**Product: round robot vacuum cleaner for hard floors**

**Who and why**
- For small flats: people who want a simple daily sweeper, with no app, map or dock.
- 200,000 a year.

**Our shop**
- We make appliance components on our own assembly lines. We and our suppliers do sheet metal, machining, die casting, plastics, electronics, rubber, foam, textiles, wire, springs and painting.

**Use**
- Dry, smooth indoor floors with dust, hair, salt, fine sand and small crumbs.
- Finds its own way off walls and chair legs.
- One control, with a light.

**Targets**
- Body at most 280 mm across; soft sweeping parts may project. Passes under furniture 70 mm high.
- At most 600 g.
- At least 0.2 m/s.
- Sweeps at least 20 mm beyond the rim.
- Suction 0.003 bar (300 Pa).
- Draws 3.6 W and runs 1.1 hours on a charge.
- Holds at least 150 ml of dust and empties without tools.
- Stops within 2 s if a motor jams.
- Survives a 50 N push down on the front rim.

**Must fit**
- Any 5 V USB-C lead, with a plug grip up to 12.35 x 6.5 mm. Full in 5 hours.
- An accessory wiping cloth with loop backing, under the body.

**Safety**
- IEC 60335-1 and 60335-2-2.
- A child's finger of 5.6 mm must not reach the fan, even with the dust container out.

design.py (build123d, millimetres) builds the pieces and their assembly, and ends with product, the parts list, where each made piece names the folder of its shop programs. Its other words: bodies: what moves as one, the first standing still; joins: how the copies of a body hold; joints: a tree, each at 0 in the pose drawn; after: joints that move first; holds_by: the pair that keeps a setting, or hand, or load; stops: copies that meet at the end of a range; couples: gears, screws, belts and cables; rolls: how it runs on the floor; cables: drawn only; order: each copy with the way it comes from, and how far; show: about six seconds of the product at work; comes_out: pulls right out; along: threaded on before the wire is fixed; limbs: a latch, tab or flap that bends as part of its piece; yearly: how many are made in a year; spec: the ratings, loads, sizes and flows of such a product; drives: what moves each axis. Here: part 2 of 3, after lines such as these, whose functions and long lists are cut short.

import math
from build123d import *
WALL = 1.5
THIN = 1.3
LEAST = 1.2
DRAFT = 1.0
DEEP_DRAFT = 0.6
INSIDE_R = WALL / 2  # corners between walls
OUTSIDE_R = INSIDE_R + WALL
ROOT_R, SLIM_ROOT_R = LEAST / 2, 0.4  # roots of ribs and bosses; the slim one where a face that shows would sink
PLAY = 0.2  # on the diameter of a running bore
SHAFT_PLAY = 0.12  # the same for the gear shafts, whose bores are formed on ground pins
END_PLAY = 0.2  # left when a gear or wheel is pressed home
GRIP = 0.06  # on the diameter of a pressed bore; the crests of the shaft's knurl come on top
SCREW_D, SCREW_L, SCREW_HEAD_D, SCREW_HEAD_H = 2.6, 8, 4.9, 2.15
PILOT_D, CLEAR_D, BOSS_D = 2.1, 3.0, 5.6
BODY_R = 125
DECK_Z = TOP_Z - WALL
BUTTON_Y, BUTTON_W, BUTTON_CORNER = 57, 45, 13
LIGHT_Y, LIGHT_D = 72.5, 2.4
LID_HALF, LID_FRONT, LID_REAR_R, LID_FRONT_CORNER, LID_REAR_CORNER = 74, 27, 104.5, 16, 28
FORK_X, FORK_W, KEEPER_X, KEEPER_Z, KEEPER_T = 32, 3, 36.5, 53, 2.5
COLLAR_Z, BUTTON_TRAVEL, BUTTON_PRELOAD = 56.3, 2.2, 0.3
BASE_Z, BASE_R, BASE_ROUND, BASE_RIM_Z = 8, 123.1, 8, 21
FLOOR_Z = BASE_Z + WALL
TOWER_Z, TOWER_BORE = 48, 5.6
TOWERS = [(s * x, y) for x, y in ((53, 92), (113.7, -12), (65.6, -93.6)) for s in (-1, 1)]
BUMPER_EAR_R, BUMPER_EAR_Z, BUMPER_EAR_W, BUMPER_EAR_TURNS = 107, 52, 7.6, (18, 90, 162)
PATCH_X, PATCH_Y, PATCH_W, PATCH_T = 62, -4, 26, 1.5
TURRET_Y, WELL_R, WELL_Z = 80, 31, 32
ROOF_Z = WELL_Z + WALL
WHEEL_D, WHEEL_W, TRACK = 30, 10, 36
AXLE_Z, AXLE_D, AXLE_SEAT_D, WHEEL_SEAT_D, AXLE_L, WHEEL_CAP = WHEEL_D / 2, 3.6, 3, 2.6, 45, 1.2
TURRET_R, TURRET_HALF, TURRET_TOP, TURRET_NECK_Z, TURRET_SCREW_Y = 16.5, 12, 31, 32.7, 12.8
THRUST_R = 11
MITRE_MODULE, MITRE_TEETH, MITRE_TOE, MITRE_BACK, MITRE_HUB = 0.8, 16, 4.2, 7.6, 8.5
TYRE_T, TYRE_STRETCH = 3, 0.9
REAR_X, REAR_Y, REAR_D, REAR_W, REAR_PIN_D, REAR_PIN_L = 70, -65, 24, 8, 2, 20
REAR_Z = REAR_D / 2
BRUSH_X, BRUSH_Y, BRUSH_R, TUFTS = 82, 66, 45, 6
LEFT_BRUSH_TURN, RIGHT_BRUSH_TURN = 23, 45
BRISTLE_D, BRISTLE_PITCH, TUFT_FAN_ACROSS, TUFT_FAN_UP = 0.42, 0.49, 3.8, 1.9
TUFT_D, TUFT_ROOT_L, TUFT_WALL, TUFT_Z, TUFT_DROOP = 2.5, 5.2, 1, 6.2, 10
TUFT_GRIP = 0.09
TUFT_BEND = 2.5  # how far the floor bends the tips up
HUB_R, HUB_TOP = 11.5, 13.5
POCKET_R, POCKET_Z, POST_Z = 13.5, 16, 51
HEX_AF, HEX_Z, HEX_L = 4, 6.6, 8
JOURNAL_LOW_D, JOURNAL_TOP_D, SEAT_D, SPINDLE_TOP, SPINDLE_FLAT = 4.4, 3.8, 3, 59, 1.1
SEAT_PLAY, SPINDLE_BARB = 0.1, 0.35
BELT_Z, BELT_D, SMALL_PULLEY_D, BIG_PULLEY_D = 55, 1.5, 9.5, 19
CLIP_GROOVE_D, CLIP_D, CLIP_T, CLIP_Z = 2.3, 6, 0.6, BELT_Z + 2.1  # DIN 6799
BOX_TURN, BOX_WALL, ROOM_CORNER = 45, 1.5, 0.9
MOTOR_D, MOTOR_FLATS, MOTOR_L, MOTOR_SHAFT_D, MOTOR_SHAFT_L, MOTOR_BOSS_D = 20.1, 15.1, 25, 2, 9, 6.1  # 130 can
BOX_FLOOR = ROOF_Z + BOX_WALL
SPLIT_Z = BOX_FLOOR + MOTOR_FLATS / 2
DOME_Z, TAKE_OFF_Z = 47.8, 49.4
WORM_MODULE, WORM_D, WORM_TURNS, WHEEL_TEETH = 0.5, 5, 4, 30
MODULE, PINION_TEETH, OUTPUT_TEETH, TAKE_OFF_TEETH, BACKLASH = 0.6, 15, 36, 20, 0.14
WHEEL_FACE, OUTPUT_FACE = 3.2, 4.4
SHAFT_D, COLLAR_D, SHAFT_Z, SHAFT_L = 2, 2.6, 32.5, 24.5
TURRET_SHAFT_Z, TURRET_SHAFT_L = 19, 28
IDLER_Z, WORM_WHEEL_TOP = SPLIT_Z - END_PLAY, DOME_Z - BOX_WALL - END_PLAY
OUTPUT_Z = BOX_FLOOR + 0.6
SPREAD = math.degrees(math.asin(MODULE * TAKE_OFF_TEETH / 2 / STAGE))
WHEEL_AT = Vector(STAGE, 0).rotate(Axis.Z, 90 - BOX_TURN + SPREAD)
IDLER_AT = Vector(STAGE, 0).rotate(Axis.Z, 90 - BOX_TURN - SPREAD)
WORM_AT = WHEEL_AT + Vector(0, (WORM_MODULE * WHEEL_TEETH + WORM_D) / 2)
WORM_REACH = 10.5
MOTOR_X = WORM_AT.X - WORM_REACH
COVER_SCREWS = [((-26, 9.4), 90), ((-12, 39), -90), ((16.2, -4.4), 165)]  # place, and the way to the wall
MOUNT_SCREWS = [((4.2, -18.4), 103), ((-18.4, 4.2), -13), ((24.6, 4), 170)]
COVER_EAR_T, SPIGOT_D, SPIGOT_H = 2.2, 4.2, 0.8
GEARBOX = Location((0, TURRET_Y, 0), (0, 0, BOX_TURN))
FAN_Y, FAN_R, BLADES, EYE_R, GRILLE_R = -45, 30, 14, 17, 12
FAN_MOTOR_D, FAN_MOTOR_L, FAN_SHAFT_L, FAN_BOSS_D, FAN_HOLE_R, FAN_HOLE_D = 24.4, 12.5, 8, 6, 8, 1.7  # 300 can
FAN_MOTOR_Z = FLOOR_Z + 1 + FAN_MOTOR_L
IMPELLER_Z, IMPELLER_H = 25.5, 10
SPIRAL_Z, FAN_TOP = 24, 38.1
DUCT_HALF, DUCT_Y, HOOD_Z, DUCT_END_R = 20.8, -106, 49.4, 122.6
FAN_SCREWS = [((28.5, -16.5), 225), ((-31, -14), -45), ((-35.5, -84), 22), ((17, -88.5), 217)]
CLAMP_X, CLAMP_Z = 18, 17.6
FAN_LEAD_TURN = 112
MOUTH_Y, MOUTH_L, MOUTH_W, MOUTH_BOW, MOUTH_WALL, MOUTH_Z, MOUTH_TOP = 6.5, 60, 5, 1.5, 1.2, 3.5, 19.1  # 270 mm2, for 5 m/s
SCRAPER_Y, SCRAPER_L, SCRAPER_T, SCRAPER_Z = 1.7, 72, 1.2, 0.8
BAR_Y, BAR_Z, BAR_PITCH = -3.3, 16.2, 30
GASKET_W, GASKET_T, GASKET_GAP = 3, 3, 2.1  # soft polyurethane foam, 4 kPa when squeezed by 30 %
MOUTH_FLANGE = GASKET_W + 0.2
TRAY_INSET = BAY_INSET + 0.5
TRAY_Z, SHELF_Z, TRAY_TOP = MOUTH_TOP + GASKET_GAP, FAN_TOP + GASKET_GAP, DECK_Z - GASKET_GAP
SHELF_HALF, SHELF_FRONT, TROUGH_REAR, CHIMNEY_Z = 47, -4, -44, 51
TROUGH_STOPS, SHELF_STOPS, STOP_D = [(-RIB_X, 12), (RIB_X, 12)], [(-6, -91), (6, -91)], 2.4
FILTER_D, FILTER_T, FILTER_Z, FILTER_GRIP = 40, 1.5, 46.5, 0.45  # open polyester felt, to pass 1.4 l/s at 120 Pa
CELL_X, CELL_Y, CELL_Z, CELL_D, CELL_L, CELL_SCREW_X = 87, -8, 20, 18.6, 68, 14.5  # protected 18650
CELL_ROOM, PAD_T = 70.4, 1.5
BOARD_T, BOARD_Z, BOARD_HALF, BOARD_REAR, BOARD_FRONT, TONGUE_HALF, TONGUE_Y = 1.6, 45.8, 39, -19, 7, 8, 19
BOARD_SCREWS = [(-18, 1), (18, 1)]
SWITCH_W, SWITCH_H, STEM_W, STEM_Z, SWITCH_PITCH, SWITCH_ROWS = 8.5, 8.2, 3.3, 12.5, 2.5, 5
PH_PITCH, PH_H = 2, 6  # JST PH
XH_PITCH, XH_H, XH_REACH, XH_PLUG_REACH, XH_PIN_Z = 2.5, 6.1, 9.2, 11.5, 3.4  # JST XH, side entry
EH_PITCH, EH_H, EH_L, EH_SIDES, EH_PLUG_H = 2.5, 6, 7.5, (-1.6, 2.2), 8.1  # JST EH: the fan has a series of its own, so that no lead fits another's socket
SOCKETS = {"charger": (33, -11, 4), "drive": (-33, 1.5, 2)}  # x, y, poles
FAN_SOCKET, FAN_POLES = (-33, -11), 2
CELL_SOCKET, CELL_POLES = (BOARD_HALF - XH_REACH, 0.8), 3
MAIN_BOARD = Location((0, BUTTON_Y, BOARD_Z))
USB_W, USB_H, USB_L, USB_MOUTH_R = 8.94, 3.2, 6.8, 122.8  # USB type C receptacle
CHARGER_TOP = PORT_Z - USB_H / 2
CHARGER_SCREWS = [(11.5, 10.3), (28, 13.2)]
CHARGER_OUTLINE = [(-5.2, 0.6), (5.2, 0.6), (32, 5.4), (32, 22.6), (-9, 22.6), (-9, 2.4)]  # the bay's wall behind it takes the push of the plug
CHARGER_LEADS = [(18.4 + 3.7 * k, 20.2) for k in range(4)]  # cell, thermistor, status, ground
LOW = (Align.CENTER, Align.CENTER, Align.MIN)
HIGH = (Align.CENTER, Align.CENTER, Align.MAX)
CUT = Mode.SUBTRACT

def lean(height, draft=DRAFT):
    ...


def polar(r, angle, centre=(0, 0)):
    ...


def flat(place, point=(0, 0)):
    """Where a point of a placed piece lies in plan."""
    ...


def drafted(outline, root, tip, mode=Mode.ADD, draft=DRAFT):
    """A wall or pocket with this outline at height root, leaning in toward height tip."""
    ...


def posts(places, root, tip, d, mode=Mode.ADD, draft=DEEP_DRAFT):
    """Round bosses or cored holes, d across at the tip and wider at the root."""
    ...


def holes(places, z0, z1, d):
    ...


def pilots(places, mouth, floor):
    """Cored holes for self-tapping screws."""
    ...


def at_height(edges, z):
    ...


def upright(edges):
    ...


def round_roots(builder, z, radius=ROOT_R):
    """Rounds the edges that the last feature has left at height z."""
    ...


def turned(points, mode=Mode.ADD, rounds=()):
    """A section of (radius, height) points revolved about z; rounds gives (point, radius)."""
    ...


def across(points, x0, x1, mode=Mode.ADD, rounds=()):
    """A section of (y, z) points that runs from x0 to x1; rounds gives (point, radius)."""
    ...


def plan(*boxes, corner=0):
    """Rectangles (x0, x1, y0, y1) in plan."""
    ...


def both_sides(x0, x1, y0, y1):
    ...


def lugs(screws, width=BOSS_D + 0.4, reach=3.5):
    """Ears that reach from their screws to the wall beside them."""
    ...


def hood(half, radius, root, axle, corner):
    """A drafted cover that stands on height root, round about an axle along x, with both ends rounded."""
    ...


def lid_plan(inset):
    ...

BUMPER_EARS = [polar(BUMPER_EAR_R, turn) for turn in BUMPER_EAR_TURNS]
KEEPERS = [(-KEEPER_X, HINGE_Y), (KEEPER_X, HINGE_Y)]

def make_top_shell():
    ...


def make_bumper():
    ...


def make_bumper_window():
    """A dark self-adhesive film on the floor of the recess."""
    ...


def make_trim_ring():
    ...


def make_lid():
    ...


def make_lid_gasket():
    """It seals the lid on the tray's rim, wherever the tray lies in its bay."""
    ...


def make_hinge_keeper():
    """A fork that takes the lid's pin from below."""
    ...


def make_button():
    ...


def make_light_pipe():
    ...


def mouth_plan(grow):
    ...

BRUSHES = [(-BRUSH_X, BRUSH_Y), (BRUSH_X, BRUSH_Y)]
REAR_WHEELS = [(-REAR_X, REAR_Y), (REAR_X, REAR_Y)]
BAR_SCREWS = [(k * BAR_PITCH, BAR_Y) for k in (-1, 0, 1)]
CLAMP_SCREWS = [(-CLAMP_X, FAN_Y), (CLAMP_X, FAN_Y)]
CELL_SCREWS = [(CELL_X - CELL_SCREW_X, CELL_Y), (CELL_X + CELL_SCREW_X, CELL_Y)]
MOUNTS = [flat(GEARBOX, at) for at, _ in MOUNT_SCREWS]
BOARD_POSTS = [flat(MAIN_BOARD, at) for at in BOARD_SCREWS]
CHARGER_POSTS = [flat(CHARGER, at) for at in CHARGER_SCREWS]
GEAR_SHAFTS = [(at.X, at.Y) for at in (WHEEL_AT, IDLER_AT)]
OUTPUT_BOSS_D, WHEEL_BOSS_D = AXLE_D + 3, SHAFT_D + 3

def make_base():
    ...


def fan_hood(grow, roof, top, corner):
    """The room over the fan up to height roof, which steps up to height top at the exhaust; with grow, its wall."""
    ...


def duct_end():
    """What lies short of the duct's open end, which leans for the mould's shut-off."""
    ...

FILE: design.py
def make_fan_cover():
    centre, under = (0, FAN_Y), FAN_TOP - WALL
    with BuildPart() as cover:
        add(fan_hood(WALL + 0.1, FAN_TOP, HOOD_Z, OUTSIDE_R))
        drafted(lugs(FAN_SCREWS, reach=5.5), SPIRAL_Z, SPIRAL_Z + WALL, draft=0)
        fillet(at_height(cover.edges(Select.NEW), SPIRAL_Z + WALL), ROOT_R)
        add(fan_hood(0, under, HOOD_Z - THIN, INSIDE_R), mode=CUT)
        add(duct_end(), mode=Mode.INTERSECT)
        holes([at for at, _ in FAN_SCREWS], SPIRAL_Z, SPIRAL_Z + 2, CLEAR_D)
        with BuildSketch(Plane.XY.offset(under)):  # inlet grille of curved spokes and a ring, whose gaps stop a child's finger of 5.6
            with Locations(centre):
                Circle(EYE_R)
                Circle(GRILLE_R + THIN / 2, mode=CUT)
                Circle(GRILLE_R - THIN / 2)
                Circle(4, mode=CUT)
                with PolarLocations(0, 8):
                    SlotArc(Edge.make_three_point_arc((3, 0), polar(10.5, 22), polar(EYE_R + 1, 48)), 1.3, mode=CUT)
        extrude(amount=WALL, mode=CUT)
        posts(SHELF_STOPS, FAN_TOP, SHELF_Z, STOP_D)  # the tray's rear stops
        round_roots(cover, FAN_TOP)
    return cover.part


def make_impeller():
    plate, hub_top = IMPELLER_Z + 1.2, FAN_MOTOR_Z + FAN_SHAFT_L
    with BuildSketch() as blade:
        SlotArc(Edge.make_three_point_arc(polar(EYE_R, 0), polar(23.5, -13), polar(FAN_R - 0.9, -30)), 1.2)
    with BuildPart() as impeller:
        turned([(0, IMPELLER_Z), (FAN_R, IMPELLER_Z), (FAN_R, plate), (5, plate), (2.9, plate + 1), (2.7, hub_top), (0, hub_top)])
        with BuildPart(mode=Mode.PRIVATE) as vane:
            drafted(blade.sketch, plate, IMPELLER_Z + IMPELLER_H)
        with PolarLocations(0, BLADES):
            add(vane.part)
        holes([(0, 0)], IMPELLER_Z, hub_top, MOTOR_SHAFT_D - GRIP)
        turned([(0, IMPELLER_Z), (1.3, IMPELLER_Z), (0, IMPELLER_Z + 1.3)], CUT)
    return impeller.part


def make_fan_motor_clamp():
    r = FAN_MOTOR_D / 2 + PLAY / 2
    with BuildPart() as clamp:
        posts([(0, 0)], CLAMP_Z, FAN_MOTOR_Z + THIN, 2 * (r + THIN))
        fillet(at_height(clamp.edges(), FAN_MOTOR_Z + THIN), INSIDE_R + THIN)
        drafted(plan((-CLAMP_X - 3.2, CLAMP_X + 3.2, -3.5, 3.5), corner=3), CLAMP_Z, CLAMP_Z + THIN, draft=0)
        fillet(at_height(clamp.edges(Select.NEW), CLAMP_Z + THIN), ROOT_R)
        posts([(0, 0)], CLAMP_Z, FAN_MOTOR_Z, 2 * r, CUT)
        round_roots(clamp, FAN_MOTOR_Z, INSIDE_R)
        holes([(0, 0)], FAN_MOTOR_Z, FAN_MOTOR_Z + THIN, FAN_BOSS_D + 0.6)
        holes([(-CLAMP_X, 0), (CLAMP_X, 0)], CLAMP_Z, CLAMP_Z + THIN, CLEAR_D)
        posts([polar(s * FAN_HOLE_R, FAN_LEAD_TURN) for s in (-1, 1)], FAN_MOTOR_Z, FAN_MOTOR_Z - 1, FAN_HOLE_D - 0.3, draft=5)  # pegs key the can
    return clamp.part


def make_mouth():
    with BuildPart() as mouth:
        drafted(mouth_plan(MOUTH_WALL + 0.15), MOUTH_TOP - MOUTH_WALL, MOUTH_Z, draft=DEEP_DRAFT)
        drafted(mouth_plan(MOUTH_FLANGE), MOUTH_TOP, MOUTH_TOP - MOUTH_WALL, draft=0)
        drafted(mouth_plan(0.1), MOUTH_TOP, MOUTH_Z, CUT, DEEP_DRAFT)
    return mouth.part


def scraper_section():
    blade, foot, top = SCRAPER_T / 2, 1.5, FLOOR_Z + 1.5
    side = [(blade, SCRAPER_Z), (blade, FLOOR_Z), (foot, FLOOR_Z), (foot, top)]
    return side + [(-y, z) for y, z in side[::-1]]


def make_scraper():
    with BuildPart() as scraper:
        across(scraper_section(), -SCRAPER_L / 2, SCRAPER_L / 2)
    return scraper.part


def make_clamp_bar():
    rib = SCRAPER_Y - BAR_Y
    with BuildPart() as bar:
        drafted(plan((-SCRAPER_L / 2, SCRAPER_L / 2, -3.2, rib + 0.5), corner=1), BAR_Z + THIN, BAR_Z, draft=0)
        drafted(plan((1 - SCRAPER_L / 2, SCRAPER_L / 2 - 1, rib - 0.9, rib + 0.5)), BAR_Z, FLOOR_Z + 1.25)
        fillet(at_height(bar.edges(Select.LAST), BAR_Z).sort_by(Axis.Y)[0], ROOT_R)
        holes([(x, 0) for x, _ in BAR_SCREWS], BAR_Z, BAR_Z + THIN, CLEAR_D)
    return bar.part


def make_mouth_gasket():
    with BuildPart() as gasket:
        drafted(mouth_plan(MOUTH_FLANGE), 0, GASKET_T, draft=0)
        drafted(mouth_plan(0.2), 0, GASKET_T, CUT, 0)
    return gasket.part


def make_fan_gasket():
    with BuildPart() as gasket:
        bore = FILTER_D / 2 - 1
        Cylinder(bore + GASKET_W, GASKET_T, align=LOW)
        holes([(0, 0)], 0, GASKET_T, 2 * bore)
    return gasket.part


def shelf_plan(grow):
    """The raised part of the tray's floor, over the fan and the rear wheels."""
    with BuildSketch() as outline:
        add(plan((-SHELF_HALF - grow, SHELF_HALF + grow, -BODY_R, SHELF_FRONT + grow)))
        fillet(outline.vertices().group_by(Axis.Y)[-1], 14 + grow)
        add(plan((-BODY_R, BODY_R, -BODY_R, TROUGH_REAR + grow)))
        fillet([v for v in outline.vertices() if abs(v.Y - TROUGH_REAR - grow) < 0.01 and abs(v.X) < LID_HALF], 6 - grow)
    return outline.sketch


def make_dust_tray():
    fan, shelf_top = [(0, FAN_Y)], SHELF_Z + LEAST
    with BuildPart() as tray:
        drafted(lid_plan(TRAY_INSET), TRAY_TOP, TRAY_Z)
        drafted(shelf_plan(0), TRAY_Z, SHELF_Z, CUT)
        with BuildPart(mode=CUT):
            drafted(lid_plan(TRAY_INSET + LEAST), TRAY_TOP, TRAY_Z + LEAST)
            drafted(shelf_plan(LEAST), TRAY_Z, shelf_top, CUT)
        # the chimney is as narrow as the mouth, so the air keeps its speed; it ends above shelf and filter, so the dust stays in
        drafted(mouth_plan(LEAST + 0.2), TRAY_Z, CHIMNEY_Z, draft=DEEP_DRAFT)
        drafted(mouth_plan(0.2), TRAY_Z, CHIMNEY_Z, CUT, DEEP_DRAFT)
        # filter seat with a cross under the cloth; two grips that stand above the dust
        posts(fan, shelf_top, FILTER_Z, FILTER_D)
        posts(fan, SHELF_Z, FILTER_Z, FILTER_D - 2 * WALL - 0.2, CUT)
        r = FILTER_D / 2 - 1
        drafted(plan((-r, r, FAN_Y - 0.7, FAN_Y + 0.7), (-0.7, 0.7, FAN_Y - r, FAN_Y + r)), FILTER_Z, FILTER_Z - 2, draft=0)
        drafted(plan(*both_sides(36, 37.6, FAN_Y - 10, FAN_Y + 10)), shelf_top, TRAY_TOP, draft=DEEP_DRAFT)
    return tray.part


def make_filter():
    with BuildPart() as cloth:
        Cylinder(FILTER_D / 2 - 0.4, FILTER_T, align=LOW)
    return cloth.part


def make_filter_ring():
    """A springy ring: its three ribs stand closer than the seat that they grip."""
    r, crest, top, foot = FILTER_D / 2 + 0.4, FILTER_D / 2 - FILTER_GRIP, FILTER_T - 0.2, -3.5
    with BuildPart(mode=Mode.PRIVATE) as rib:
        across([(r + 0.5, foot), (r - 0.2, foot), (crest, foot + 1.2), (crest, top), (r + 0.5, top)], -1, 1)
    with BuildPart() as ring:
        turned([(r + 0.1, foot), (r + 1.3, foot), (r + 1.2, top + 1.2), (r - 2.9, top + 1.2), (r - 2.9, top), (r, top)])
        drafted(plan(*both_sides(r + 0.7, r + 4.5, -3, 3)), foot, foot + 1.2, draft=0)
        with PolarLocations(0, 3):
            add(rib.part)
    return ring.part


def make_mop_patch():
    with BuildPart() as patch:
        drafted(plan((-PATCH_W / 2, PATCH_W / 2, -PATCH_W / 2, PATCH_W / 2), corner=1), 0, PATCH_T, draft=0)
    return patch.part


def make_cell_pad():
    """Squeezed by a fifth, it presses the cell up into its clamp."""
    with BuildPart() as pad:
        drafted(plan((-5, 5, -12, 12), corner=1), 0, PAD_T, draft=0)
    return pad.part


def make_cell_clamp():
    r = CELL_D / 2
    with BuildPart() as clamp:
        drafted(plan((-CELL_SCREW_X - 3.2, CELL_SCREW_X + 3.2, -5, 5), corner=2.5), 0, r + 2)
        with BuildSketch(Plane.XZ):
            Circle(r + THIN)
            Rectangle(2 * CELL_SCREW_X + 10, 2 * THIN)
            Circle(r, mode=CUT)
        extrude(amount=6, both=True, mode=Mode.INTERSECT)
        holes([(-CELL_SCREW_X, 0), (CELL_SCREW_X, 0)], 0, THIN, CLEAR_D)
    return clamp.part


# Gearbox and turret, whose gears and bores run greased

def involute(angle):
    return math.tan(angle) - angle


def toothed(teeth, flank):
    """A gear's outline from one flank, given as (radius, half angle): root, foot of the curve, middle, tip. A tooth lies on +x."""
    with BuildSketch() as outline:
        with BuildLine():
            for k in range(teeth):
                turn = 360 * k / teeth
                left, right = ([polar(r, turn + s * math.degrees(a)) for r, a in flank] for s in (-1, 1))
                following = polar(flank[0][0], turn + 360 / teeth - math.degrees(flank[0][1]))
                for side in (left, right):
                    Line(*side[:2])
                    ThreePointArc(*side[1:])
                Line(left[-1], right[-1])
                Line(right[0], following)
        make_face()
    return outline.sketch


def spur(module, teeth):
    pitch, pressure = module * teeth / 2, math.radians(20)
    base, root, tip = pitch * math.cos(pressure), pitch - 1.25 * module, pitch + module
    half = lambda r: (math.pi * module - BACKLASH) / (4 * pitch) + involute(pressure) - involute(math.acos(base / r))
    foot = max(base, root + 0.3 * module)
    return toothed(teeth, [(root, half(foot)), *[(r, half(r)) for r in (foot, (foot + tip) / 2, tip)]])


def make_worm():
    """Single start, right hand, about its own z; the thread's middle lies at z = 0."""
    lead, root, tip = math.pi * WORM_MODULE, WORM_D / 2 - 1.25 * WORM_MODULE, WORM_D / 2 + WORM_MODULE
    length, slope = WORM_TURNS * lead, math.tan(math.radians(20))
    half = lambda r: (lead / 4 - BACKLASH / 4 + (WORM_D / 2 - r) * slope) / lead * 360
    with BuildSketch(Plane.XY.offset(-length / 2)) as section:
        with BuildLine():
            for s in (-1, 1):
                Spline(*[polar(r, s * half(r)) for r in (root + (tip - root) * k / 6 for k in range(7))])
            ThreePointArc(polar(tip, -half(tip)), (tip, 0), polar(tip, half(tip)))
            ThreePointArc(polar(root, half(root)), (-root, 0), polar(root, -half(root)))
        make_face()
    turn = Solid.extrude_linear_with_rotation(section.sketch.face(), (0, 0, 0), (0, 0, lead), 360)
    with BuildPart() as worm:
        add([Pos(0, 0, k * lead) * turn for k in range(WORM_TURNS)])
        for s in (-1, 1):  # the thread runs out on a cone
            turned([(root + 0.1, s * (length / 2 + 0.02)), (tip + 1, s * (length / 2 + 0.02)), (tip + 1, s * (length / 2 - 1.8))], CUT)
        posts([(0, 0)], -length / 2, 2.2 - WORM_REACH, 2 * root + 0.8, draft=0)
        holes([(0, 0)], -WORM_REACH, MOTOR_SHAFT_L - WORM_REACH + 0.5, MOTOR_SHAFT_D - GRIP)
    return worm.part


def make_worm_wheel():
    face, top = WHEEL_FACE, WORM_WHEEL_TOP
    low = SPLIT_Z - face / 2
    with BuildPart() as wheel:
        drafted(spur(WORM_MODULE, WHEEL_TEETH), low, low + face, draft=0)
        drafted(spur(MODULE, PINION_TEETH), OUTPUT_Z - 0.1, low, draft=0)
        holes([(0, 0)], low + 1.4, low + face, WORM_MODULE * WHEEL_TEETH - 3.8)
        posts([(0, 0)], low + 1.4, top, 4.8)
        holes([(0, 0)], BOX_FLOOR, top, SHAFT_D - GRIP)
    return wheel.part


def make_output_gear():
    face, top = OUTPUT_FACE, SPLIT_Z - END_PLAY
    with BuildPart() as gear:
        drafted(spur(MODULE, OUTPUT_TEETH), OUTPUT_Z, OUTPUT_Z + face, draft=0)
        holes([(0, 0)], OUTPUT_Z + 1.6, OUTPUT_Z + face, MODULE * OUTPUT_TEETH - 4.8)
        posts([(0, 0)], OUTPUT_Z + 1.6, top, 6)
        holes([(0, 0)], OUTPUT_Z, top, AXLE_SEAT_D - GRIP)
    return gear.part


def groove(pitch_d, flange):
    """A belt's vee groove between two flanges, from below to above."""
    r = pitch_d / 2
    return [(r + flange, BELT_Z - 2), (r + flange, BELT_Z - 1.2), (r - BELT_D / 2, BELT_Z - 0.45), (r - BELT_D / 2, BELT_Z + 0.45), (r + flange, BELT_Z + 1.2), (r + flange, BELT_Z + 2)]


def make_take_off_gear():
    with BuildPart() as gear:
        drafted(spur(MODULE, TAKE_OFF_TEETH), TAKE_OFF_Z, BELT_Z - 2.4, draft=0)
        turned([(0, BELT_Z - 2.4), (SMALL_PULLEY_D / 2, BELT_Z - 2.4), (SMALL_PULLEY_D / 2, BELT_Z - 2), *groove(SMALL_PULLEY_D, 0.5), (0, BELT_Z + 2)])
        turned([(2.3, TAKE_OFF_Z), (4, TAKE_OFF_Z), (3.9, TAKE_OFF_Z + 2.8), (2.4, TAKE_OFF_Z + 2.8)], CUT)
        holes([(0, 0)], TAKE_OFF_Z, BELT_Z + 2, SHAFT_D - GRIP)
    return gear.part


def make_mitre_gear():
    """The cone's apex lies at the origin, and the hub toward +z."""
    pitch, cone, pressure = MITRE_MODULE * MITRE_TEETH / 2, math.radians(45), math.radians(20)
    slant, base = pitch / math.sin(cone), math.asin(math.sin(cone) * math.cos(pressure))
    root, tip = cone - math.atan(1.25 * MITRE_MODULE / slant), cone + math.atan(MITRE_MODULE / slant)
    roll = lambda a: math.acos(min(1, math.cos(a) / math.cos(base))) / math.sin(base) - math.acos(min(1, math.tan(base) / math.tan(a)))
    half = lambda a: (math.pi * MITRE_MODULE - BACKLASH) / (4 * pitch) + roll(cone) - roll(a)
    flank = [(root, half(base) + 0.006), *[(a, half(a)) for a in (base, (base + tip) / 2, tip)]]
    sections = [Pos(0, 0, z) * toothed(MITRE_TEETH, [(z * math.tan(a), h) for a, h in flank]) for z in (MITRE_TOE, MITRE_BACK)]
    with BuildPart() as gear:
        loft(sections, ruled=True)
        turned([(0, 0), (2 * pitch, 0), (0, 2 * pitch)], Mode.INTERSECT)
        posts([(0, 0)], MITRE_BACK, MITRE_HUB, 6.4, draft=0)
        holes([(0, 0)], MITRE_TOE, MITRE_HUB, AXLE_SEAT_D - GRIP)
    return gear.part


def stepped(foot, *steps):
    """A shaft's section from height foot up, each step as (diameter, top); both ends are chamfered."""
    heights = [foot, *[top for _, top in steps]]
    points = [(d / 2, z) for (d, top), low in zip(steps, heights) for z in (low, top)]
    (r0, _), (r1, top) = points[0], points[-1]
    return [(0, foot), (r0 - 0.3, foot), (r0, foot + 0.3), *points[1:-1], (r1, top - 0.3), (r1 - 0.3, top), (0, top)]


# Each gear is pressed along a knurl up to a shoulder, and each wheel until the axle meets the floor of its bore.
WORM_WHEEL_SHAFT = stepped(SHAFT_Z, (SHAFT_D, WORM_WHEEL_TOP), (COLLAR_D, TAKE_OFF_Z), (SHAFT_D, SHAFT_Z + SHAFT_L))
IDLER_PIN = stepped(SHAFT_Z, (SHAFT_D, IDLER_Z - 1), (COLLAR_D + 1, IDLER_Z), (COLLAR_D, TAKE_OFF_Z), (SHAFT_D, SHAFT_Z + SHAFT_L))
TURRET_SHAFT = stepped(TURRET_SHAFT_Z, (AXLE_SEAT_D, AXLE_Z + MITRE_HUB), (AXLE_D, OUTPUT_Z), (AXLE_SEAT_D, TURRET_SHAFT_Z + TURRET_SHAFT_L))
HALF_AXLE = [(AXLE_D / 2, MITRE_TOE), (AXLE_SEAT_D / 2, MITRE_TOE), (AXLE_SEAT_D / 2, TURRET_HALF + 0.1), (WHEEL_SEAT_D / 2, TURRET_HALF + 0.45),
             *stepped(0, (WHEEL_SEAT_D, AXLE_L / 2))[-3:]]
DRIVE_AXLE = [(r, -z) for r, z in HALF_AXLE[::-1]] + HALF_AXLE


def make_worm_wheel_shaft():
    with BuildPart() as shaft:
        turned(WORM_WHEEL_SHAFT)
    return shaft.part


def make_idler_shaft():
    with BuildPart() as shaft:
        turned(IDLER_PIN)
    return shaft.part


def make_turret_shaft():
    with BuildPart() as shaft:
        turned(TURRET_SHAFT)
    return shaft.part


def make_drive_axle():
    with BuildPart() as axle:
        turned(DRIVE_AXLE)
    return axle.part


def gear_rooms(grow, tip, names, mode):
    """Rooms of the gearbox, or with grow their walls, from the split to height tip."""
    side = MOTOR_D / 2 + 0.2 + grow
    for name, at, r in (("output", Vector(), 12.2), ("wheel", WHEEL_AT, 8.8), ("idler", IDLER_AT, 4.5)):
        if name in names:
            posts([(at.X, at.Y)], SPLIT_Z, tip, 2 * (r + grow - lean(tip - SPLIT_Z)), mode, DRAFT)
    if "worm" in names:
        drafted(plan((MOTOR_X + 0.2 + BOX_WALL - grow, WORM_AT.X + 4.4 + grow, WORM_AT.Y - 6, WORM_AT.Y + 3.9 + grow), corner=ROOM_CORNER + grow), SPLIT_Z, tip, mode)
    if "motor" in names:
        drafted(plan((MOTOR_X - MOTOR_L - 0.2 - grow, MOTOR_X + 0.2 + grow, WORM_AT.Y - side, WORM_AT.Y + side), corner=ROOM_CORNER + grow), SPLIT_Z, tip, mode)


def terminal_window(way):
    with BuildPart() as window:
        drafted(plan((MOTOR_X - MOTOR_L - 4, MOTOR_X - MOTOR_L + 0.5, WORM_AT.Y - 8, WORM_AT.Y + 8)), SPLIT_Z, SPLIT_Z + way * 3.4, draft=5)
    return window.part


def motor_openings():
    """The seat of the motor's boss, and the window for its terminals."""
    with Locations(Location((MOTOR_X, WORM_AT.Y, SPLIT_Z), (0, 90, 0))):
        Cylinder(MOTOR_BOSS_D / 2 + 0.05, 2.4, align=LOW, mode=CUT)
    add([terminal_window(-1), terminal_window(1)], mode=CUT)


def make_gearbox_housing():
    rooms, screws = ("output", "wheel", "idler", "worm", "motor"), [at for at, _ in COVER_SCREWS]
    with BuildPart() as housing:
        gear_rooms(BOX_WALL, ROOF_Z, rooms, Mode.ADD)
        drafted(lugs(COVER_SCREWS, BOSS_D, 2.6), SPLIT_Z, ROOF_Z)
        meetings = upright(housing.edges()).filter_by(GeomType.LINE, reverse=True)  # where rooms and lugs run into each other
        fillet(meetings.filter_by(lambda edge: edge.length > SPLIT_Z - ROOF_Z and edge.center().Y > 0), ROOT_R)
        drafted(lugs(MOUNT_SCREWS, reach=7), SPLIT_Z, SPLIT_Z - BOX_WALL, draft=0)
        fillet(at_height(housing.edges(Select.NEW), SPLIT_Z - BOX_WALL), ROOT_R)
        gear_rooms(0, BOX_FLOOR, rooms, CUT)
        fillet(at_height(housing.edges(), BOX_FLOOR), ROOT_R)
        motor_openings()
        # the thrust ring pilots the gearbox in the base, and keeps the turret level under the robot's weight
        turned([(THRUST_R - THIN, ROOF_Z), (THRUST_R - THIN, TURRET_TOP), (THRUST_R - 0.3, TURRET_TOP), (THRUST_R, TURRET_TOP + 0.3), (THRUST_R, ROOF_Z)])
        fillet(at_height(housing.edges(Select.LAST), ROOF_Z).sort_by(SortBy.LENGTH)[0], ROOT_R)
        posts([(0, 0)], TURRET_NECK_Z + 0.3, OUTPUT_Z - END_PLAY, OUTPUT_BOSS_D, draft=0)
        posts(GEAR_SHAFTS, WELL_Z, OUTPUT_Z - 0.1 - END_PLAY, WHEEL_BOSS_D, draft=0)
        holes([(0, 0)], TURRET_NECK_Z, OUTPUT_Z, AXLE_D + SHAFT_PLAY)
        holes(GEAR_SHAFTS, WELL_Z, OUTPUT_Z, SHAFT_D + SHAFT_PLAY)
        posts(screws[1:], SPLIT_Z, SPLIT_Z + SPIGOT_H, SPIGOT_D, draft=0)
        pilots(screws, SPLIT_Z + SPIGOT_H, BOX_FLOOR)
        holes([at for at, _ in MOUNT_SCREWS], SPLIT_Z - BOX_WALL, SPLIT_Z, CLEAR_D + 0.2)
    return housing.part


def make_gearbox_cover():
    screws, hump = [at for at, _ in COVER_SCREWS], SPLIT_Z + MOTOR_FLATS / 2
    with BuildPart() as cover:
        gear_rooms(BOX_WALL, SPLIT_Z + BOX_WALL, ("output", "idler"), Mode.ADD)
        gear_rooms(BOX_WALL, DOME_Z, ("wheel", "worm"), Mode.ADD)
        gear_rooms(BOX_WALL, hump + BOX_WALL, ("motor",), Mode.ADD)
        drafted(lugs(COVER_SCREWS, BOSS_D + 0.8, 2.6), SPLIT_Z, SPLIT_Z + COVER_EAR_T, draft=0)
        posts([(0, 0)], SPLIT_Z, DOME_Z - 0.6, AXLE_SEAT_D + 3)
        posts(GEAR_SHAFTS, SPLIT_Z, TAKE_OFF_Z - END_PLAY, COLLAR_D + 3)
        gear_rooms(0, DOME_Z - BOX_WALL, ("wheel", "worm"), CUT)
        round_roots(cover, DOME_Z - BOX_WALL)
        gear_rooms(0, hump, ("motor",), CUT)
        round_roots(cover, hump)
        motor_openings()
        holes([(0, 0)], SPLIT_Z, DOME_Z, AXLE_SEAT_D + SHAFT_PLAY)
        holes(GEAR_SHAFTS, SPLIT_Z, TAKE_OFF_Z, COLLAR_D + SHAFT_PLAY)
        holes(screws, SPLIT_Z, DOME_Z, CLEAR_D)
        holes(screws[1:], SPLIT_Z, SPLIT_Z + SPIGOT_H + 0.1, SPIGOT_D + 0.15)
    return cover.part


TURRET_SCREWS = [(0, -TURRET_SCREW_Y), (0, TURRET_SCREW_Y)]


def turret_plan(inset):
    with BuildSketch() as outline:
        Circle(TURRET_R - inset)
        Rectangle(2 * (TURRET_HALF - inset), 2 * TURRET_R + 2, mode=Mode.INTERSECT)
        fillet(outline.vertices(), 2.5 - inset)
    return outline.sketch


def axle_bore():
    with Locations(Location((0, 0, AXLE_Z), (0, 90, 0))):
        Cylinder((AXLE_SEAT_D + PLAY) / 2, AXLE_L, mode=CUT)


def make_turret():
    with BuildPart() as turret:
        drafted(turret_plan(0), AXLE_Z, TURRET_TOP)
        fillet(at_height(turret.edges(), TURRET_TOP), 1)  # no more, so that the thrust ring bears all round
        with BuildPart(mode=CUT) as room:
            drafted(turret_plan(WALL), AXLE_Z, TURRET_TOP - WALL)
            posts(TURRET_SCREWS, TURRET_TOP - WALL, AXLE_Z, BOSS_D - 0.3, CUT)
            fillet(upright(room.edges(Select.NEW)), INSIDE_R)
            fillet(at_height(room.edges(), TURRET_TOP - WALL), ROOT_R)
        for root, end in ((TURRET_TOP, TURRET_NECK_Z), (TURRET_TOP - WALL, AXLE_Z + MITRE_HUB + END_PLAY)):
            posts([(0, 0)], root, end, AXLE_D + 3)
            round_roots(turret, root, INSIDE_R)
        holes([(0, 0)], AXLE_Z, TURRET_NECK_Z, AXLE_D + SHAFT_PLAY)
        pilots(TURRET_SCREWS, AXLE_Z, TURRET_TOP - WALL)
        axle_bore()
    return turret.part


def make_turret_cap():
    room = MITRE_MODULE * MITRE_TEETH / 2 + 1.6
    trough = lambda half, r, corner: hood(half, r, -AXLE_Z, 0.5 - AXLE_Z, corner).mirror(Plane.XY)
    with BuildPart() as cap:
        drafted(plan((-TURRET_R, TURRET_R, -TURRET_R - 1, TURRET_R + 1)), AXLE_Z, AXLE_Z - WALL, draft=0)
        add(trough(TURRET_HALF - 0.05, room + THIN, INSIDE_R + THIN))
        fillet(at_height(cap.edges(Select.NEW), AXLE_Z - WALL), INSIDE_R)
        drafted(turret_plan(0), AXLE_Z, 0, Mode.INTERSECT, 0)
        add(trough(TURRET_HALF - WALL, room, INSIDE_R), mode=CUT)
        holes(TURRET_SCREWS, AXLE_Z - WALL, AXLE_Z, CLEAR_D)
        axle_bore()
    return cap.part


def wheel(d, width, bore, inboard, outboard, cap=0):
    """Rim, web and hub about z, its bore shut by a cap this thick; the tyre is stretched over the crowned rim."""
    r, half, hub = d / 2 - TYRE_T, width / 2 - 0.4, bore / 2 + 1.6
    side = lambda s, end: [(r - 0.15, s * half), (r - 1.3, s * half), (r - 1.45, s * 0.7), (hub + 0.1, s * 0.7), (hub, s * end), (bore / 2 + 0.3, s * end), (bore / 2, s * (end - 0.3))]
    with BuildPart() as body:
        turned([(r, 0), *side(1, outboard), *side(-1, inboard)[::-1]])
        if cap:
            posts([(0, 0)], outboard - cap, outboard, bore + 1, draft=0)
    return body.part


def make_drive_wheel():
    return wheel(WHEEL_D, WHEEL_W, WHEEL_SEAT_D - GRIP, TRACK / 2 - TURRET_HALF - END_PLAY, (AXLE_L - TRACK) / 2 + WHEEL_CAP, WHEEL_CAP)


def make_rear_wheel():
    return wheel(REAR_D, REAR_W, REAR_PIN_D + PLAY, REAR_W / 2 + 0.6, REAR_W / 2 + 0.6)


def tyre(d, width, ribs):
    r, half, bore = d / 2, width / 2, d / 2 - TYRE_T - TYRE_STRETCH / 2
    with BuildPart() as body:
        turned([(bore, -half), (r, -half), (r, half), (bore, half)], rounds=[((r, -half), 2), ((r, half), 2)])
        with PolarLocations(r, ribs, 180 / ribs):
            Box(1.2, 0.9, width + 1, mode=CUT)
    return body.part


def make_drive_tyre():
    return tyre(WHEEL_D, WHEEL_W, 32)


def make_rear_tyre():
    return tyre(REAR_D, REAR_W, 24)

# Brushes

def make_brush_spindle():
    """The brush clicks on and off its slit lower end; the pulley sits on a solid seat with a flat, under a retaining clip."""
    flange, low, top, seat, hub = HEX_Z + HEX_L, JOURNAL_LOW_D / 2, JOURNAL_TOP_D / 2, SEAT_D / 2, HEX_AF / 2
    tip, shoulder, neck, head = HEX_Z - 2.2, POST_Z + 0.2, CLIP_GROOVE_D / 2, CLIP_Z + CLIP_T + 0.05
    with BuildPart() as spindle:
        turned([(0, flange), (3, flange), (3, POCKET_Z - 0.2), (low, POCKET_Z - 0.2), (low, POCKET_Z + 2), (top - 0.2, POCKET_Z + 4), (top - 0.2, POST_Z - 4), (top, POST_Z - 3),
                (top, shoulder), (seat, shoulder), (seat, CLIP_Z), (neck, CLIP_Z), (neck, head), (seat, head), (seat, SPINDLE_TOP - 0.3), (seat - 0.3, SPINDLE_TOP), (0, SPINDLE_TOP)])
        with BuildSketch(Plane.XY.offset(tip)):
            RegularPolygon(hub, 6, major_radius=False, rotation=30)
        extrude(amount=flange - tip)
        chamfer(spindle.faces().sort_by(Axis.Z)[0].edges(), 0.4)
        drafted(plan((-3, 3, SPINDLE_FLAT, 3)), shoulder, SPINDLE_TOP, CUT, 0)
        click = hub + SEAT_PLAY / 2 + SPINDLE_BARB
        side = [(hub - 0.1, HEX_Z + 0.05), (click, HEX_Z - 0.45), (click, HEX_Z - 0.8), (hub - 0.1, tip + 0.3)]
        with BuildSketch(Plane.XZ):
            Polygon(*side, *[(-x, z) for x, z in side[::-1]], align=None)
        extrude(amount=1, both=True)
        drafted(plan((-0.6, 0.6, -3, 3)), tip, flange - 1, CUT, 0)
    return spindle.part


def make_brush_pulley():
    r, foot = BIG_PULLEY_D / 2 - BELT_D / 2 - THIN, POST_Z + 0.2
    with BuildPart() as pulley:
        turned([(0, foot), (3.1, foot), (3.1, BELT_Z - 2), *groove(BIG_PULLEY_D, 0.9), (r, BELT_Z + 2), (r, BELT_Z - 0.8), (3.1, BELT_Z - 0.8), (3.1, BELT_Z + 2), (0, BELT_Z + 2)])
        drafted(plan((-r - 0.5, r + 0.5, -0.5, 0.5), (-0.5, 0.5, -r - 0.5, r + 0.5)), BELT_Z - 0.8, BELT_Z + 1.5, draft=0)
        with BuildSketch(Plane.XY.offset(foot)):
            Circle((SEAT_D + SEAT_PLAY) / 2)
            add(plan((-3, 3, SPINDLE_FLAT + SEAT_PLAY / 2, 3)), mode=CUT)
        extrude(amount=BELT_Z + 2 - foot, mode=CUT)
    return pulley.part


TUFT_SEATS = [Rot(0, 0, 360 * k / TUFTS) * Pos(HUB_R - TUFT_ROOT_L, 0, TUFT_Z) * Rot(0, 90 + TUFT_DROOP, 0) for k in range(TUFTS)]


def tuft_ring_z(r, side):
    """The height at radius r of the upper (1) or lower (-1) face of the hub's ring, which droops as its tufts do."""
    droop = math.radians(TUFT_DROOP)
    return TUFT_Z - (r - HUB_R + TUFT_ROOT_L) * math.tan(droop) + side * (TUFT_D / 2 + TUFT_WALL) / math.cos(droop)


def brush_hub_blank():
    ring, dish = HUB_R - TUFT_ROOT_L - 1.4, HEX_Z
    under, over = ([(r, tuft_ring_z(r, side)) for r in radii] for side, radii in ((-1, (ring, HUB_R - 0.1)), (1, (HUB_R - 1.3, 3.8))))
    with BuildPart() as hub:
        points = [(0, dish), (ring - 0.6, dish), *under, (HUB_R + 0.1, HUB_TOP), (HUB_R - 1.1, HUB_TOP), *over, (3.6, HEX_Z + HEX_L), (0, HEX_Z + HEX_L)]
        turned(points, rounds=[(points[3], 0.6)])
        with BuildSketch(mode=Mode.PRIVATE) as socket:
            RegularPolygon((HEX_AF + SEAT_PLAY) / 2 + lean(HEX_L, DEEP_DRAFT), 6, major_radius=False, rotation=30)
        drafted(socket.sketch, HEX_Z + HEX_L, dish, CUT, DEEP_DRAFT)
    return hub.part


def make_brush_hub():
    with BuildPart() as hub:
        add(brush_hub_blank())
        with Locations(*TUFT_SEATS):
            Cylinder(TUFT_D / 2, TUFT_ROOT_L + 1, align=LOW, mode=CUT)
    return hub.part


def make_tuft():
    """Nylon bristles that fan out along z from their anchored root."""
    root, length = TUFT_ROOT_L + 0.3, (BRUSH_R - HUB_R + TUFT_ROOT_L) / math.cos(math.radians(TUFT_DROOP))
    with BuildPart() as tuft:
        Cylinder((TUFT_D + TUFT_GRIP) / 2, root, align=LOW)
        bristles = []
        for row in range(-2, 3):
            for k in range(5 - abs(row)):
                up, side = row * BRISTLE_PITCH * math.sin(math.radians(60)), (k - (4 - abs(row)) / 2) * BRISTLE_PITCH
                start, end = Vector(up, side, root - 0.3), Vector(up * TUFT_FAN_UP - TUFT_BEND, side * TUFT_FAN_ACROSS, length)
                bristles.append(Solid.make_cylinder(BRISTLE_D / 2, (end - start).length, Plane(start, z_dir=end - start)))
        add(bristles)
    return tuft.part


BELT_SPAN = math.dist(flat(GEARBOX, IDLER_AT), BRUSHES[1])


def make_belt():
    r1, r2 = SMALL_PULLEY_D / 2, BIG_PULLEY_D / 2
    a = math.asin((r1 - r2) / BELT_SPAN)
    p1, p2 = (r1 * math.sin(a), r1 * math.cos(a)), (BELT_SPAN + r2 * math.sin(a), r2 * math.cos(a))
    with BuildPart() as belt:
        with BuildLine() as middle:
            Line(p1, p2)
            ThreePointArc(p2, (BELT_SPAN + r2, 0), (p2[0], -p2[1]))
            Line((p2[0], -p2[1]), (p1[0], -p1[1]))
            ThreePointArc((p1[0], -p1[1]), (-r1, 0), p1)
        with BuildSketch(Plane(origin=(*p1, 0), z_dir=(math.cos(a), -math.sin(a), 0))):
            Circle(BELT_D / 2)
        sweep(path=middle.wire())
    return belt.part



MAIN_OUTLINE = [(-BOARD_HALF, BOARD_REAR), (BOARD_HALF, BOARD_REAR), (BOARD_HALF, BOARD_FRONT), (TONGUE_HALF + 3, BOARD_FRONT), (TONGUE_HALF, BOARD_FRONT + 3), (TONGUE_HALF, TONGUE_Y),
                (-TONGUE_HALF, TONGUE_Y), (-TONGUE_HALF, BOARD_FRONT + 3), (-TONGUE_HALF - 3, BOARD_FRONT), (-BOARD_HALF, BOARD_FRONT)]
SWITCH_PINS = [(i * SWITCH_PITCH, j * SWITCH_ROWS / 2) for j in (-1, 1) for i in (-1, 0, 1)]
SWITCH_HOLE, PH_HOLE, EH_HOLE, XH_HOLE, LEAD_HOLE = 0.9, 0.75, 1, 0.95, 0.7
USB_LEGS, USB_SLOT = [(s * 4.32, y) for s in (-1, 1) for y in (2.6, 6.4)], (0.6, 1.2)


def pole_offsets(poles, pitch=PH_PITCH):
    return [(k - (poles - 1) / 2) * pitch for k in range(poles)]


def make_main_board():
    with BuildPart() as board:
        with BuildSketch():
            Polygon(*MAIN_OUTLINE, align=None)
        extrude(amount=BOARD_T)
        holes(BOARD_SCREWS, 0, BOARD_T, CLEAR_D)
        holes(SWITCH_PINS, 0, BOARD_T, SWITCH_HOLE)
        holes([(x, y + d) for x, y, poles in SOCKETS.values() for d in pole_offsets(poles)], 0, BOARD_T, PH_HOLE)
        holes([(FAN_SOCKET[0], FAN_SOCKET[1] + d) for d in pole_offsets(FAN_POLES, EH_PITCH)], 0, BOARD_T, EH_HOLE)
        holes([(CELL_SOCKET[0], CELL_SOCKET[1] + d) for d in pole_offsets(CELL_POLES, XH_PITCH)], 0, BOARD_T, XH_HOLE)
    return board.part


def make_charger_board():
    with BuildPart() as board:
        with BuildSketch():
            Polygon(*CHARGER_OUTLINE, align=None)
            with Locations(*USB_LEGS):
                SlotOverall(USB_SLOT[1], USB_SLOT[0], rotation=90, mode=CUT)
        extrude(amount=BOARD_T)
        holes(CHARGER_SCREWS, 0, BOARD_T, CLEAR_D)
        holes(CHARGER_LEADS, 0, BOARD_T, LEAD_HOLE)
    return board.part


def make_usb_socket():
    """Its mouth lies at y = 0, and it stands on z = 0."""
    with BuildPart() as socket:
        with BuildSketch(Plane.XZ):
            with Locations((0, USB_H / 2)):
                SlotOverall(USB_W, USB_H)
        extrude(amount=-USB_L)
        with BuildSketch(Plane.XZ):
            with Locations((0, USB_H / 2)):
                SlotOverall(8.34, 2.56)
                Rectangle(6.7, 0.7, mode=CUT)
        extrude(amount=-6.2, mode=CUT)
        with Locations(*[(x, y, -1) for x, y in USB_LEGS]):
            Box(0.28, 0.8, 2.5, align=LOW)
    return socket.part


def make_socket(poles):
    """PH header, with its row of pins along y."""
    half = poles * PH_PITCH / 2 + 0.95
    with BuildPart() as socket:
        drafted(plan((-1.7, 2.8, -half, half)), 0, PH_H, draft=0)
        drafted(plan((-1.2, 2.3, 0.5 - half, half - 0.5), (-1.7, -1.2, -0.6, 0.6)), PH_H, 1.2, CUT, 0)
        with Locations(*[(0, y, 0) for y in pole_offsets(poles)]):
            Box(0.5, 0.5, 3.2, align=HIGH)
    return socket.part


def make_plug(poles):
    half = poles * PH_PITCH / 2 + 0.9
    with BuildPart() as plug:
        drafted(plan((-1.2, 2.3 + GRIP / 2, 0.45 - half, half - 0.45), (-1.65, -1.2, -0.5, 0.5)), 1.2, PH_H + 0.2, draft=0)
        drafted(plan((-1.7, 2.8, -half, half)), PH_H + 0.2, PH_H + 1.6, draft=0)
    return plug.part


def make_fan_socket():
    """EH header, with its row of pins along y."""
    (left, right), half = EH_SIDES, EH_L / 2
    with BuildPart() as socket:
        drafted(plan((left, right, -half, half)), 0, EH_H, draft=0)
        drafted(plan((left + 0.5, right - 0.5, 0.7 - half, half - 0.7), (right - 0.5, right, -1.6, 1.6)), EH_H, 1.6, CUT, 0)
        with Locations(*[(0, y, 0) for y in pole_offsets(FAN_POLES, EH_PITCH)]):
            Box(0.64, 0.64, 3.2, align=HIGH)
    return socket.part


def make_fan_plug():
    (left, right), half = EH_SIDES, EH_L / 2
    with BuildPart() as plug:
        drafted(plan((left + 0.5 - GRIP / 2, right - 0.5, 0.75 - half, half - 0.75), (right - 0.5, right, -1.5, 1.5)), 1.6, EH_H + 0.2, draft=0)
        drafted(plan((left, right, -half, half)), EH_H + 0.2, EH_PLUG_H, draft=0)
    return plug.part


XH_HALF = CELL_POLES * XH_PITCH / 2 + 1.2


def make_cell_socket():
    """XH header, with its row of pins along y and its mouth toward +x."""
    with BuildPart() as socket:
        drafted(plan((2.2, XH_REACH, -XH_HALF, XH_HALF)), 0, XH_H, draft=0)
        drafted(plan(*[(-2.3, 2.2, s * XH_HALF, s * (XH_HALF - 0.8)) for s in (-1, 1)]), 0, XH_PIN_Z, draft=0)
        drafted(plan((4, XH_REACH, 0.8 - XH_HALF, XH_HALF - 0.8)), XH_PIN_Z - 2.1, XH_PIN_Z + 2, CUT, 0)
        for y in pole_offsets(CELL_POLES, XH_PITCH):
            drafted(plan((-0.3, 0.3, y - 0.3, y + 0.3)), -3.4, XH_PIN_Z, draft=0)
            drafted(plan((-0.3, 2.2, y - 0.3, y + 0.3)), XH_PIN_Z - 0.3, XH_PIN_Z + 0.3, draft=0)
    return socket.part


def make_cell_plug():
    with BuildPart() as plug:
        drafted(plan((4, XH_REACH + 0.2, 0.85 - XH_HALF, XH_HALF - 0.85)), XH_PIN_Z - 2.1, XH_PIN_Z + 2 + GRIP / 2, draft=0)
        drafted(plan((XH_REACH + 0.2, XH_PLUG_REACH, -XH_HALF, XH_HALF)), XH_PIN_Z - 2.4, XH_H, draft=0)
    return plug.part


def make_switch_body():
    with BuildPart() as body:
        Box(SWITCH_W, SWITCH_W, SWITCH_H, align=LOW)
        chamfer(body.faces().sort_by(Axis.Z)[-1].edges(), 0.3)
        with Locations((0, 0, SWITCH_H)):
            Box(STEM_W + 0.2, STEM_W + 0.2, 3, mode=CUT)
        with Locations((0, 0, SWITCH_H - 0.7)):
            Box(STEM_W + 1.2, STEM_W + 1.2, BUTTON_PRELOAD + BUTTON_TRAVEL + 1.05, align=HIGH, mode=CUT)
        with Locations(*SWITCH_PINS):
            Box(0.6, 0.3, 3.5, align=HIGH)
    return body.part


def make_switch_stem():
    with BuildPart() as stem:
        with Locations((0, 0, SWITCH_H - 1.75)):
            Box(STEM_W + 1, STEM_W + 1, 1, align=LOW)
            Box(STEM_W, STEM_W, STEM_Z - SWITCH_H + 1.75, align=LOW)
        chamfer(stem.faces().sort_by(Axis.Z)[-1].edges(), 0.3)
    return stem.part


MOTOR_TAB_X, MOTOR_TAB_L = 6.6, 3


def make_drive_motor():
    with BuildPart() as motor:
        for shrink, top, length in ((0, 0, MOTOR_L - 5), (1, 5 - MOTOR_L, 5)):  # can, end cap
            with BuildSketch(Plane.XY.offset(top)):
                Circle((MOTOR_D - shrink) / 2)
                Rectangle(MOTOR_D + 1, MOTOR_FLATS - shrink, mode=Mode.INTERSECT)
            extrude(amount=-length)
        fillet(motor.faces().sort_by(Axis.Z)[-1].edges(), 0.9)
        Cylinder(MOTOR_BOSS_D / 2, 1.6, align=LOW)
        holes([(0, 0)], -2.6, 2, MOTOR_SHAFT_D + 0.04)
        posts([(0, 0)], -MOTOR_L, -MOTOR_L - 1.5, MOTOR_BOSS_D, draft=0)
        with Locations((-MOTOR_TAB_X, 0, -MOTOR_L), (MOTOR_TAB_X, 0, -MOTOR_L)):
            Box(0.4, 2, MOTOR_TAB_L, align=HIGH)
    return motor.part


FAN_TAB_Y, FAN_TAB_Z = 3, 3.5 - FAN_MOTOR_L


def make_fan_motor():
    with BuildPart() as motor:
        Cylinder(FAN_MOTOR_D / 2, FAN_MOTOR_L, align=HIGH)
        fillet(motor.faces().sort_by(Axis.Z)[-1].edges(), 0.9)
        Cylinder(FAN_BOSS_D / 2, 1.2, align=LOW)
        holes([(0, 0)], -2.6, 2, MOTOR_SHAFT_D + 0.04)
        holes([(-FAN_HOLE_R, 0), (FAN_HOLE_R, 0)], -1.5, 0, FAN_HOLE_D)
        with Locations(*[(FAN_MOTOR_D / 2 + 1, s * FAN_TAB_Y, FAN_TAB_Z) for s in (-1, 1)]):
            Box(4, 0.4, 1.6)
    return motor.part


def make_motor_shaft(length):
    with BuildPart() as shaft:
        posts([(0, 0)], -2.5, length, MOTOR_SHAFT_D, draft=0)
        chamfer(shaft.edges().group_by(Axis.Z)[-1], 0.2)
    return shaft.part


def make_capacitor(span):
    """A ceramic disc whose leads end on two terminals, span apart along x."""
    with BuildPart() as capacitor:
        with Locations((0, 0, 4)):
            Cylinder(2.4, 2, rotation=(90, 0, 0))
        for s in (-1, 1):
            with Locations((s * span / 2, 0, 0)):
                Box(0.5, 0.5, 2.9, align=LOW)
        with Locations((0, 0, 2.4)):
            Box(span, 0.5, 0.5, align=LOW)
    return capacitor.part


def make_cell():
    with BuildPart() as cell:
        Cylinder(CELL_D / 2, CELL_L)
        fillet(cell.edges().filter_by(GeomType.CIRCLE), 0.8)
    return cell.part


def make_screw():
    r = SCREW_D / 2
    with BuildPart() as screw:
        turned([(0, -SCREW_L), (0.25, -SCREW_L), (r, 2.1 - SCREW_L), (r, 0), (SCREW_HEAD_D / 2, 0), (SCREW_HEAD_D / 2, 1.25), (1.65, SCREW_HEAD_H), (0, SCREW_HEAD_H)])
        drafted(plan((-1.3, 1.3, -0.3, 0.3), (-0.3, 0.3, -1.3, 1.3)), SCREW_HEAD_H, 1, CUT, 0)
    return screw.part


def make_rear_pin():
    with BuildPart() as pin:
        Cylinder(REAR_PIN_D / 2, REAR_PIN_L, align=LOW)
        chamfer(pin.edges().filter_by(GeomType.CIRCLE), 0.2)
    return pin.part


def make_retaining_clip():
    """It opens toward +x."""
    with BuildPart() as clip:
        with BuildSketch():
            Circle(CLIP_D / 2)
            Circle(CLIP_GROOVE_D / 2, mode=CUT)
            Polygon((0, -0.97), (1, -0.97), (CLIP_D / 2, -1.3), (CLIP_D / 2, 1.3), (1, 0.97), (0, 0.97), align=None, mode=CUT)
        extrude(amount=CLIP_T)
    return clip.part


# Where the pieces stand

UPSIDE_DOWN = Rot(180, 0, 0)
TO_RIGHT, TO_LEFT = Rot(0, 90, 0), Rot(0, -90, 0)
TURRET = Pos(0, TURRET_Y)
AXLE = Pos(0, TURRET_Y, AXLE_Z)
FAN = Pos(0, FAN_Y)
BOARD_TOP = MAIN_BOARD * Pos(0, 0, BOARD_T)
WORM = GEARBOX * Pos(WORM_AT.X, WORM_AT.Y, SPLIT_Z) * TO_RIGHT
DRIVE_MOTOR = WORM * Pos(0, 0, -WORM_REACH) * Rot(0, 0, 90)
FAN_MOTOR = FAN * Pos(0, 0, FAN_MOTOR_Z) * Rot(0, 0, FAN_LEAD_TURN)
WHEEL_SHAFT, IDLER_SHAFT = (Pos(*flat(GEARBOX, at)) for at in (WHEEL_AT, IDLER_AT))
WHEEL_TURN = BOX_TURN + 90  # a tooth of the worm wheel points at the worm
MESH_WAY = 270 + SPREAD
OUTPUT_TURN = MESH_WAY + 180 + 180 / OUTPUT_TEETH - (WHEEL_TURN - MESH_WAY) * PINION_TEETH / OUTPUT_TEETH
BRUSH_PLACES = [Pos(*at) * Rot(0, 0, turn) for at, turn in zip(BRUSHES, (LEFT_BRUSH_TURN, RIGHT_BRUSH_TURN))]
BELT_PLACES = [shaft * Pos(0, 0, BELT_Z) * Rot(0, 0, math.degrees(math.atan2(y - shaft.position.Y, x - shaft.position.X))) for shaft, (x, y) in zip((WHEEL_SHAFT, IDLER_SHAFT), BRUSHES)]
DRIVE_WHEELS = [AXLE * way * Pos(0, 0, TRACK / 2) for way in (TO_LEFT, TO_RIGHT)]
REAR_PLACES = [Pos(x, y, REAR_Z) * TO_RIGHT for x, y in REAR_WHEELS]
SOCKET_PLACES = {name: BOARD_TOP * Pos(x, y) for name, (x, y, *_) in {**SOCKETS, "fan": FAN_SOCKET}.items()}
CELL_SOCKET_PLACE = BOARD_TOP * Pos(*CELL_SOCKET)


def from_above(places, z):
    return [Pos(x, y, z) for x, y in places]


def from_below(places, z):
    return [Pos(x, y, z) * UPSIDE_DOWN for x, y in places]


SCREWS = {
    "gearbox": from_above([flat(GEARBOX, at) for at, _ in COVER_SCREWS], SPLIT_Z + COVER_EAR_T),
    "mount": from_above(MOUNTS, SPLIT_Z),
    "turret": from_below([flat(TURRET, at) for at in TURRET_SCREWS], AXLE_Z - WALL),
    "bar": from_above(BAR_SCREWS, BAR_Z + THIN),
    "motor": from_above(CLAMP_SCREWS, CLAMP_Z + THIN),
    "fan": from_above([at for at, _ in FAN_SCREWS], SPIRAL_Z + WALL),
    "cell": from_above(CELL_SCREWS, CELL_Z + THIN),
    "board": from_above(BOARD_POSTS, BOARD_Z + BOARD_T),
    "bumper": from_below(BUMPER_EARS, BUMPER_EAR_Z - WALL),
    "charger": from_above(CHARGER_POSTS, CHARGER_TOP),
    "keeper": from_below(KEEPERS, KEEPER_Z - KEEPER_T),
    "case": from_below(TOWERS, TOWER_Z - WALL),
}

if __name__ == "__main__":
    keeper, patch, screw, mitre, take_off = make_hinge_keeper(), make_mop_patch(), make_screw(), make_mitre_gear(), make_take_off_gear()
    drive_wheel, drive_tyre, rear_wheel, rear_tyre, rear_pin = make_drive_wheel(), make_drive_tyre(), make_rear_wheel(), make_rear_tyre(), make_rear_pin()
    spindle, pulley, clip, hub, tuft, belt = make_brush_spindle(), make_brush_pulley(), make_retaining_clip(), make_brush_hub(), make_tuft(), make_belt()
    assembly = Compound(children=[
        Location() * make_base(),  # Base-1
        Location() * make_top_shell(),  # Top shell-1
        Location() * make_bumper(),  # Bumper-1
        Location() * make_bumper_window(),  # Bumper window-1
        Location() * make_trim_ring(),  # Trim ring-1
        Location() * make_lid(),  # Lid-1
        Pos(0, 0, DECK_Z - GASKET_T) * make_lid_gasket(),  # Lid gasket-1
        *[Pos(x, y) * Rot(0, 0, 180 * (x < 0)) * keeper for x, y in KEEPERS],  # Hinge keeper
        Pos(0, BUTTON_Y) * make_button(),  # Button-1
        Pos(0, LIGHT_Y) * make_light_pipe(),  # Light pipe-1
        Location() * make_dust_tray(),  # Dust tray-1
        FAN * Pos(0, 0, FILTER_Z) * make_filter(),  # Filter-1
        FAN * Pos(0, 0, FILTER_Z) * make_filter_ring(),  # Filter ring-1
        Location() * make_mouth(),  # Suction mouth-1
        Pos(0, 0, MOUTH_TOP) * make_mouth_gasket(),  # Mouth gasket-1
        Pos(0, SCRAPER_Y) * make_scraper(),  # Scraper-1
        Pos(0, BAR_Y) * make_clamp_bar(),  # Clamp bar-1
        *[Pos(s * PATCH_X, PATCH_Y, BASE_Z - PATCH_T) * patch for s in (-1, 1)],  # Mop patch
        FAN_MOTOR * make_fan_motor(),  # Fan motor-1
        FAN_MOTOR * make_motor_shaft(FAN_SHAFT_L),  # Fan motor shaft-1
        FAN_MOTOR * Pos(FAN_MOTOR_D / 2 + 3, 0, FAN_TAB_Z) * TO_RIGHT * Rot(0, 0, 90) * make_capacitor(2 * FAN_TAB_Y),  # Fan capacitor-1
        FAN * make_fan_motor_clamp(),  # Fan motor clamp-1
        FAN * make_impeller(),  # Impeller-1
        Location() * make_fan_cover(),  # Fan cover-1
        FAN * Pos(0, 0, FAN_TOP) * make_fan_gasket(),  # Fan gasket-1
        GEARBOX * make_gearbox_housing(),  # Gearbox housing-1
        GEARBOX * make_gearbox_cover(),  # Gearbox cover-1
        DRIVE_MOTOR * make_drive_motor(),  # Drive motor-1
        DRIVE_MOTOR * make_motor_shaft(MOTOR_SHAFT_L),  # Drive motor shaft-1
        DRIVE_MOTOR * Pos(0, 0, -MOTOR_L - MOTOR_TAB_L) * UPSIDE_DOWN * make_capacitor(2 * MOTOR_TAB_X),  # Drive capacitor-1
        WORM * Rot(0, 0, 90) * make_worm(),  # Worm-1
        WHEEL_SHAFT * Rot(0, 0, WHEEL_TURN) * make_worm_wheel(),  # Worm wheel-1
        WHEEL_SHAFT * make_worm_wheel_shaft(),  # Worm wheel shaft-1
        IDLER_SHAFT * make_idler_shaft(),  # Idler shaft-1
        WHEEL_SHAFT * take_off,  # Take-off gear-1
        IDLER_SHAFT * Rot(0, 0, 180 / TAKE_OFF_TEETH) * take_off,  # Take-off gear-2
        TURRET * Rot(0, 0, OUTPUT_TURN) * make_output_gear(),  # Output gear-1
        TURRET * make_turret_shaft(),  # Turret shaft-1
        TURRET * make_turret(),  # Turret-1
        TURRET * make_turret_cap(),  # Turret cap-1
        AXLE * mitre,  # Mitre gear-1
        AXLE * TO_RIGHT * Rot(0, 0, 180 / MITRE_TEETH) * mitre,  # Mitre gear-2
        AXLE * TO_RIGHT * make_drive_axle(),  # Drive axle-1
        *[place * drive_wheel for place in DRIVE_WHEELS],  # Drive wheel
        *[place * drive_tyre for place in DRIVE_WHEELS],  # Drive tyre
        *[place * rear_wheel for place in REAR_PLACES],  # Rear wheel
        *[place * rear_tyre for place in REAR_PLACES],  # Rear tyre
        *[place * Pos(0, 0, -REAR_PIN_L / 2) * rear_pin for place in REAR_PLACES],  # Rear pin
        *[place * spindle for place in BRUSH_PLACES],  # Brush spindle
        *[place * pulley for place in BRUSH_PLACES],  # Brush pulley
        *[place * Pos(0, 0, CLIP_Z) * clip for place in BRUSH_PLACES],  # Retaining clip
        *[place * hub for place in BRUSH_PLACES],  # Brush hub
        *[place * seat * tuft for place in BRUSH_PLACES for seat in TUFT_SEATS],  # Bristle tuft
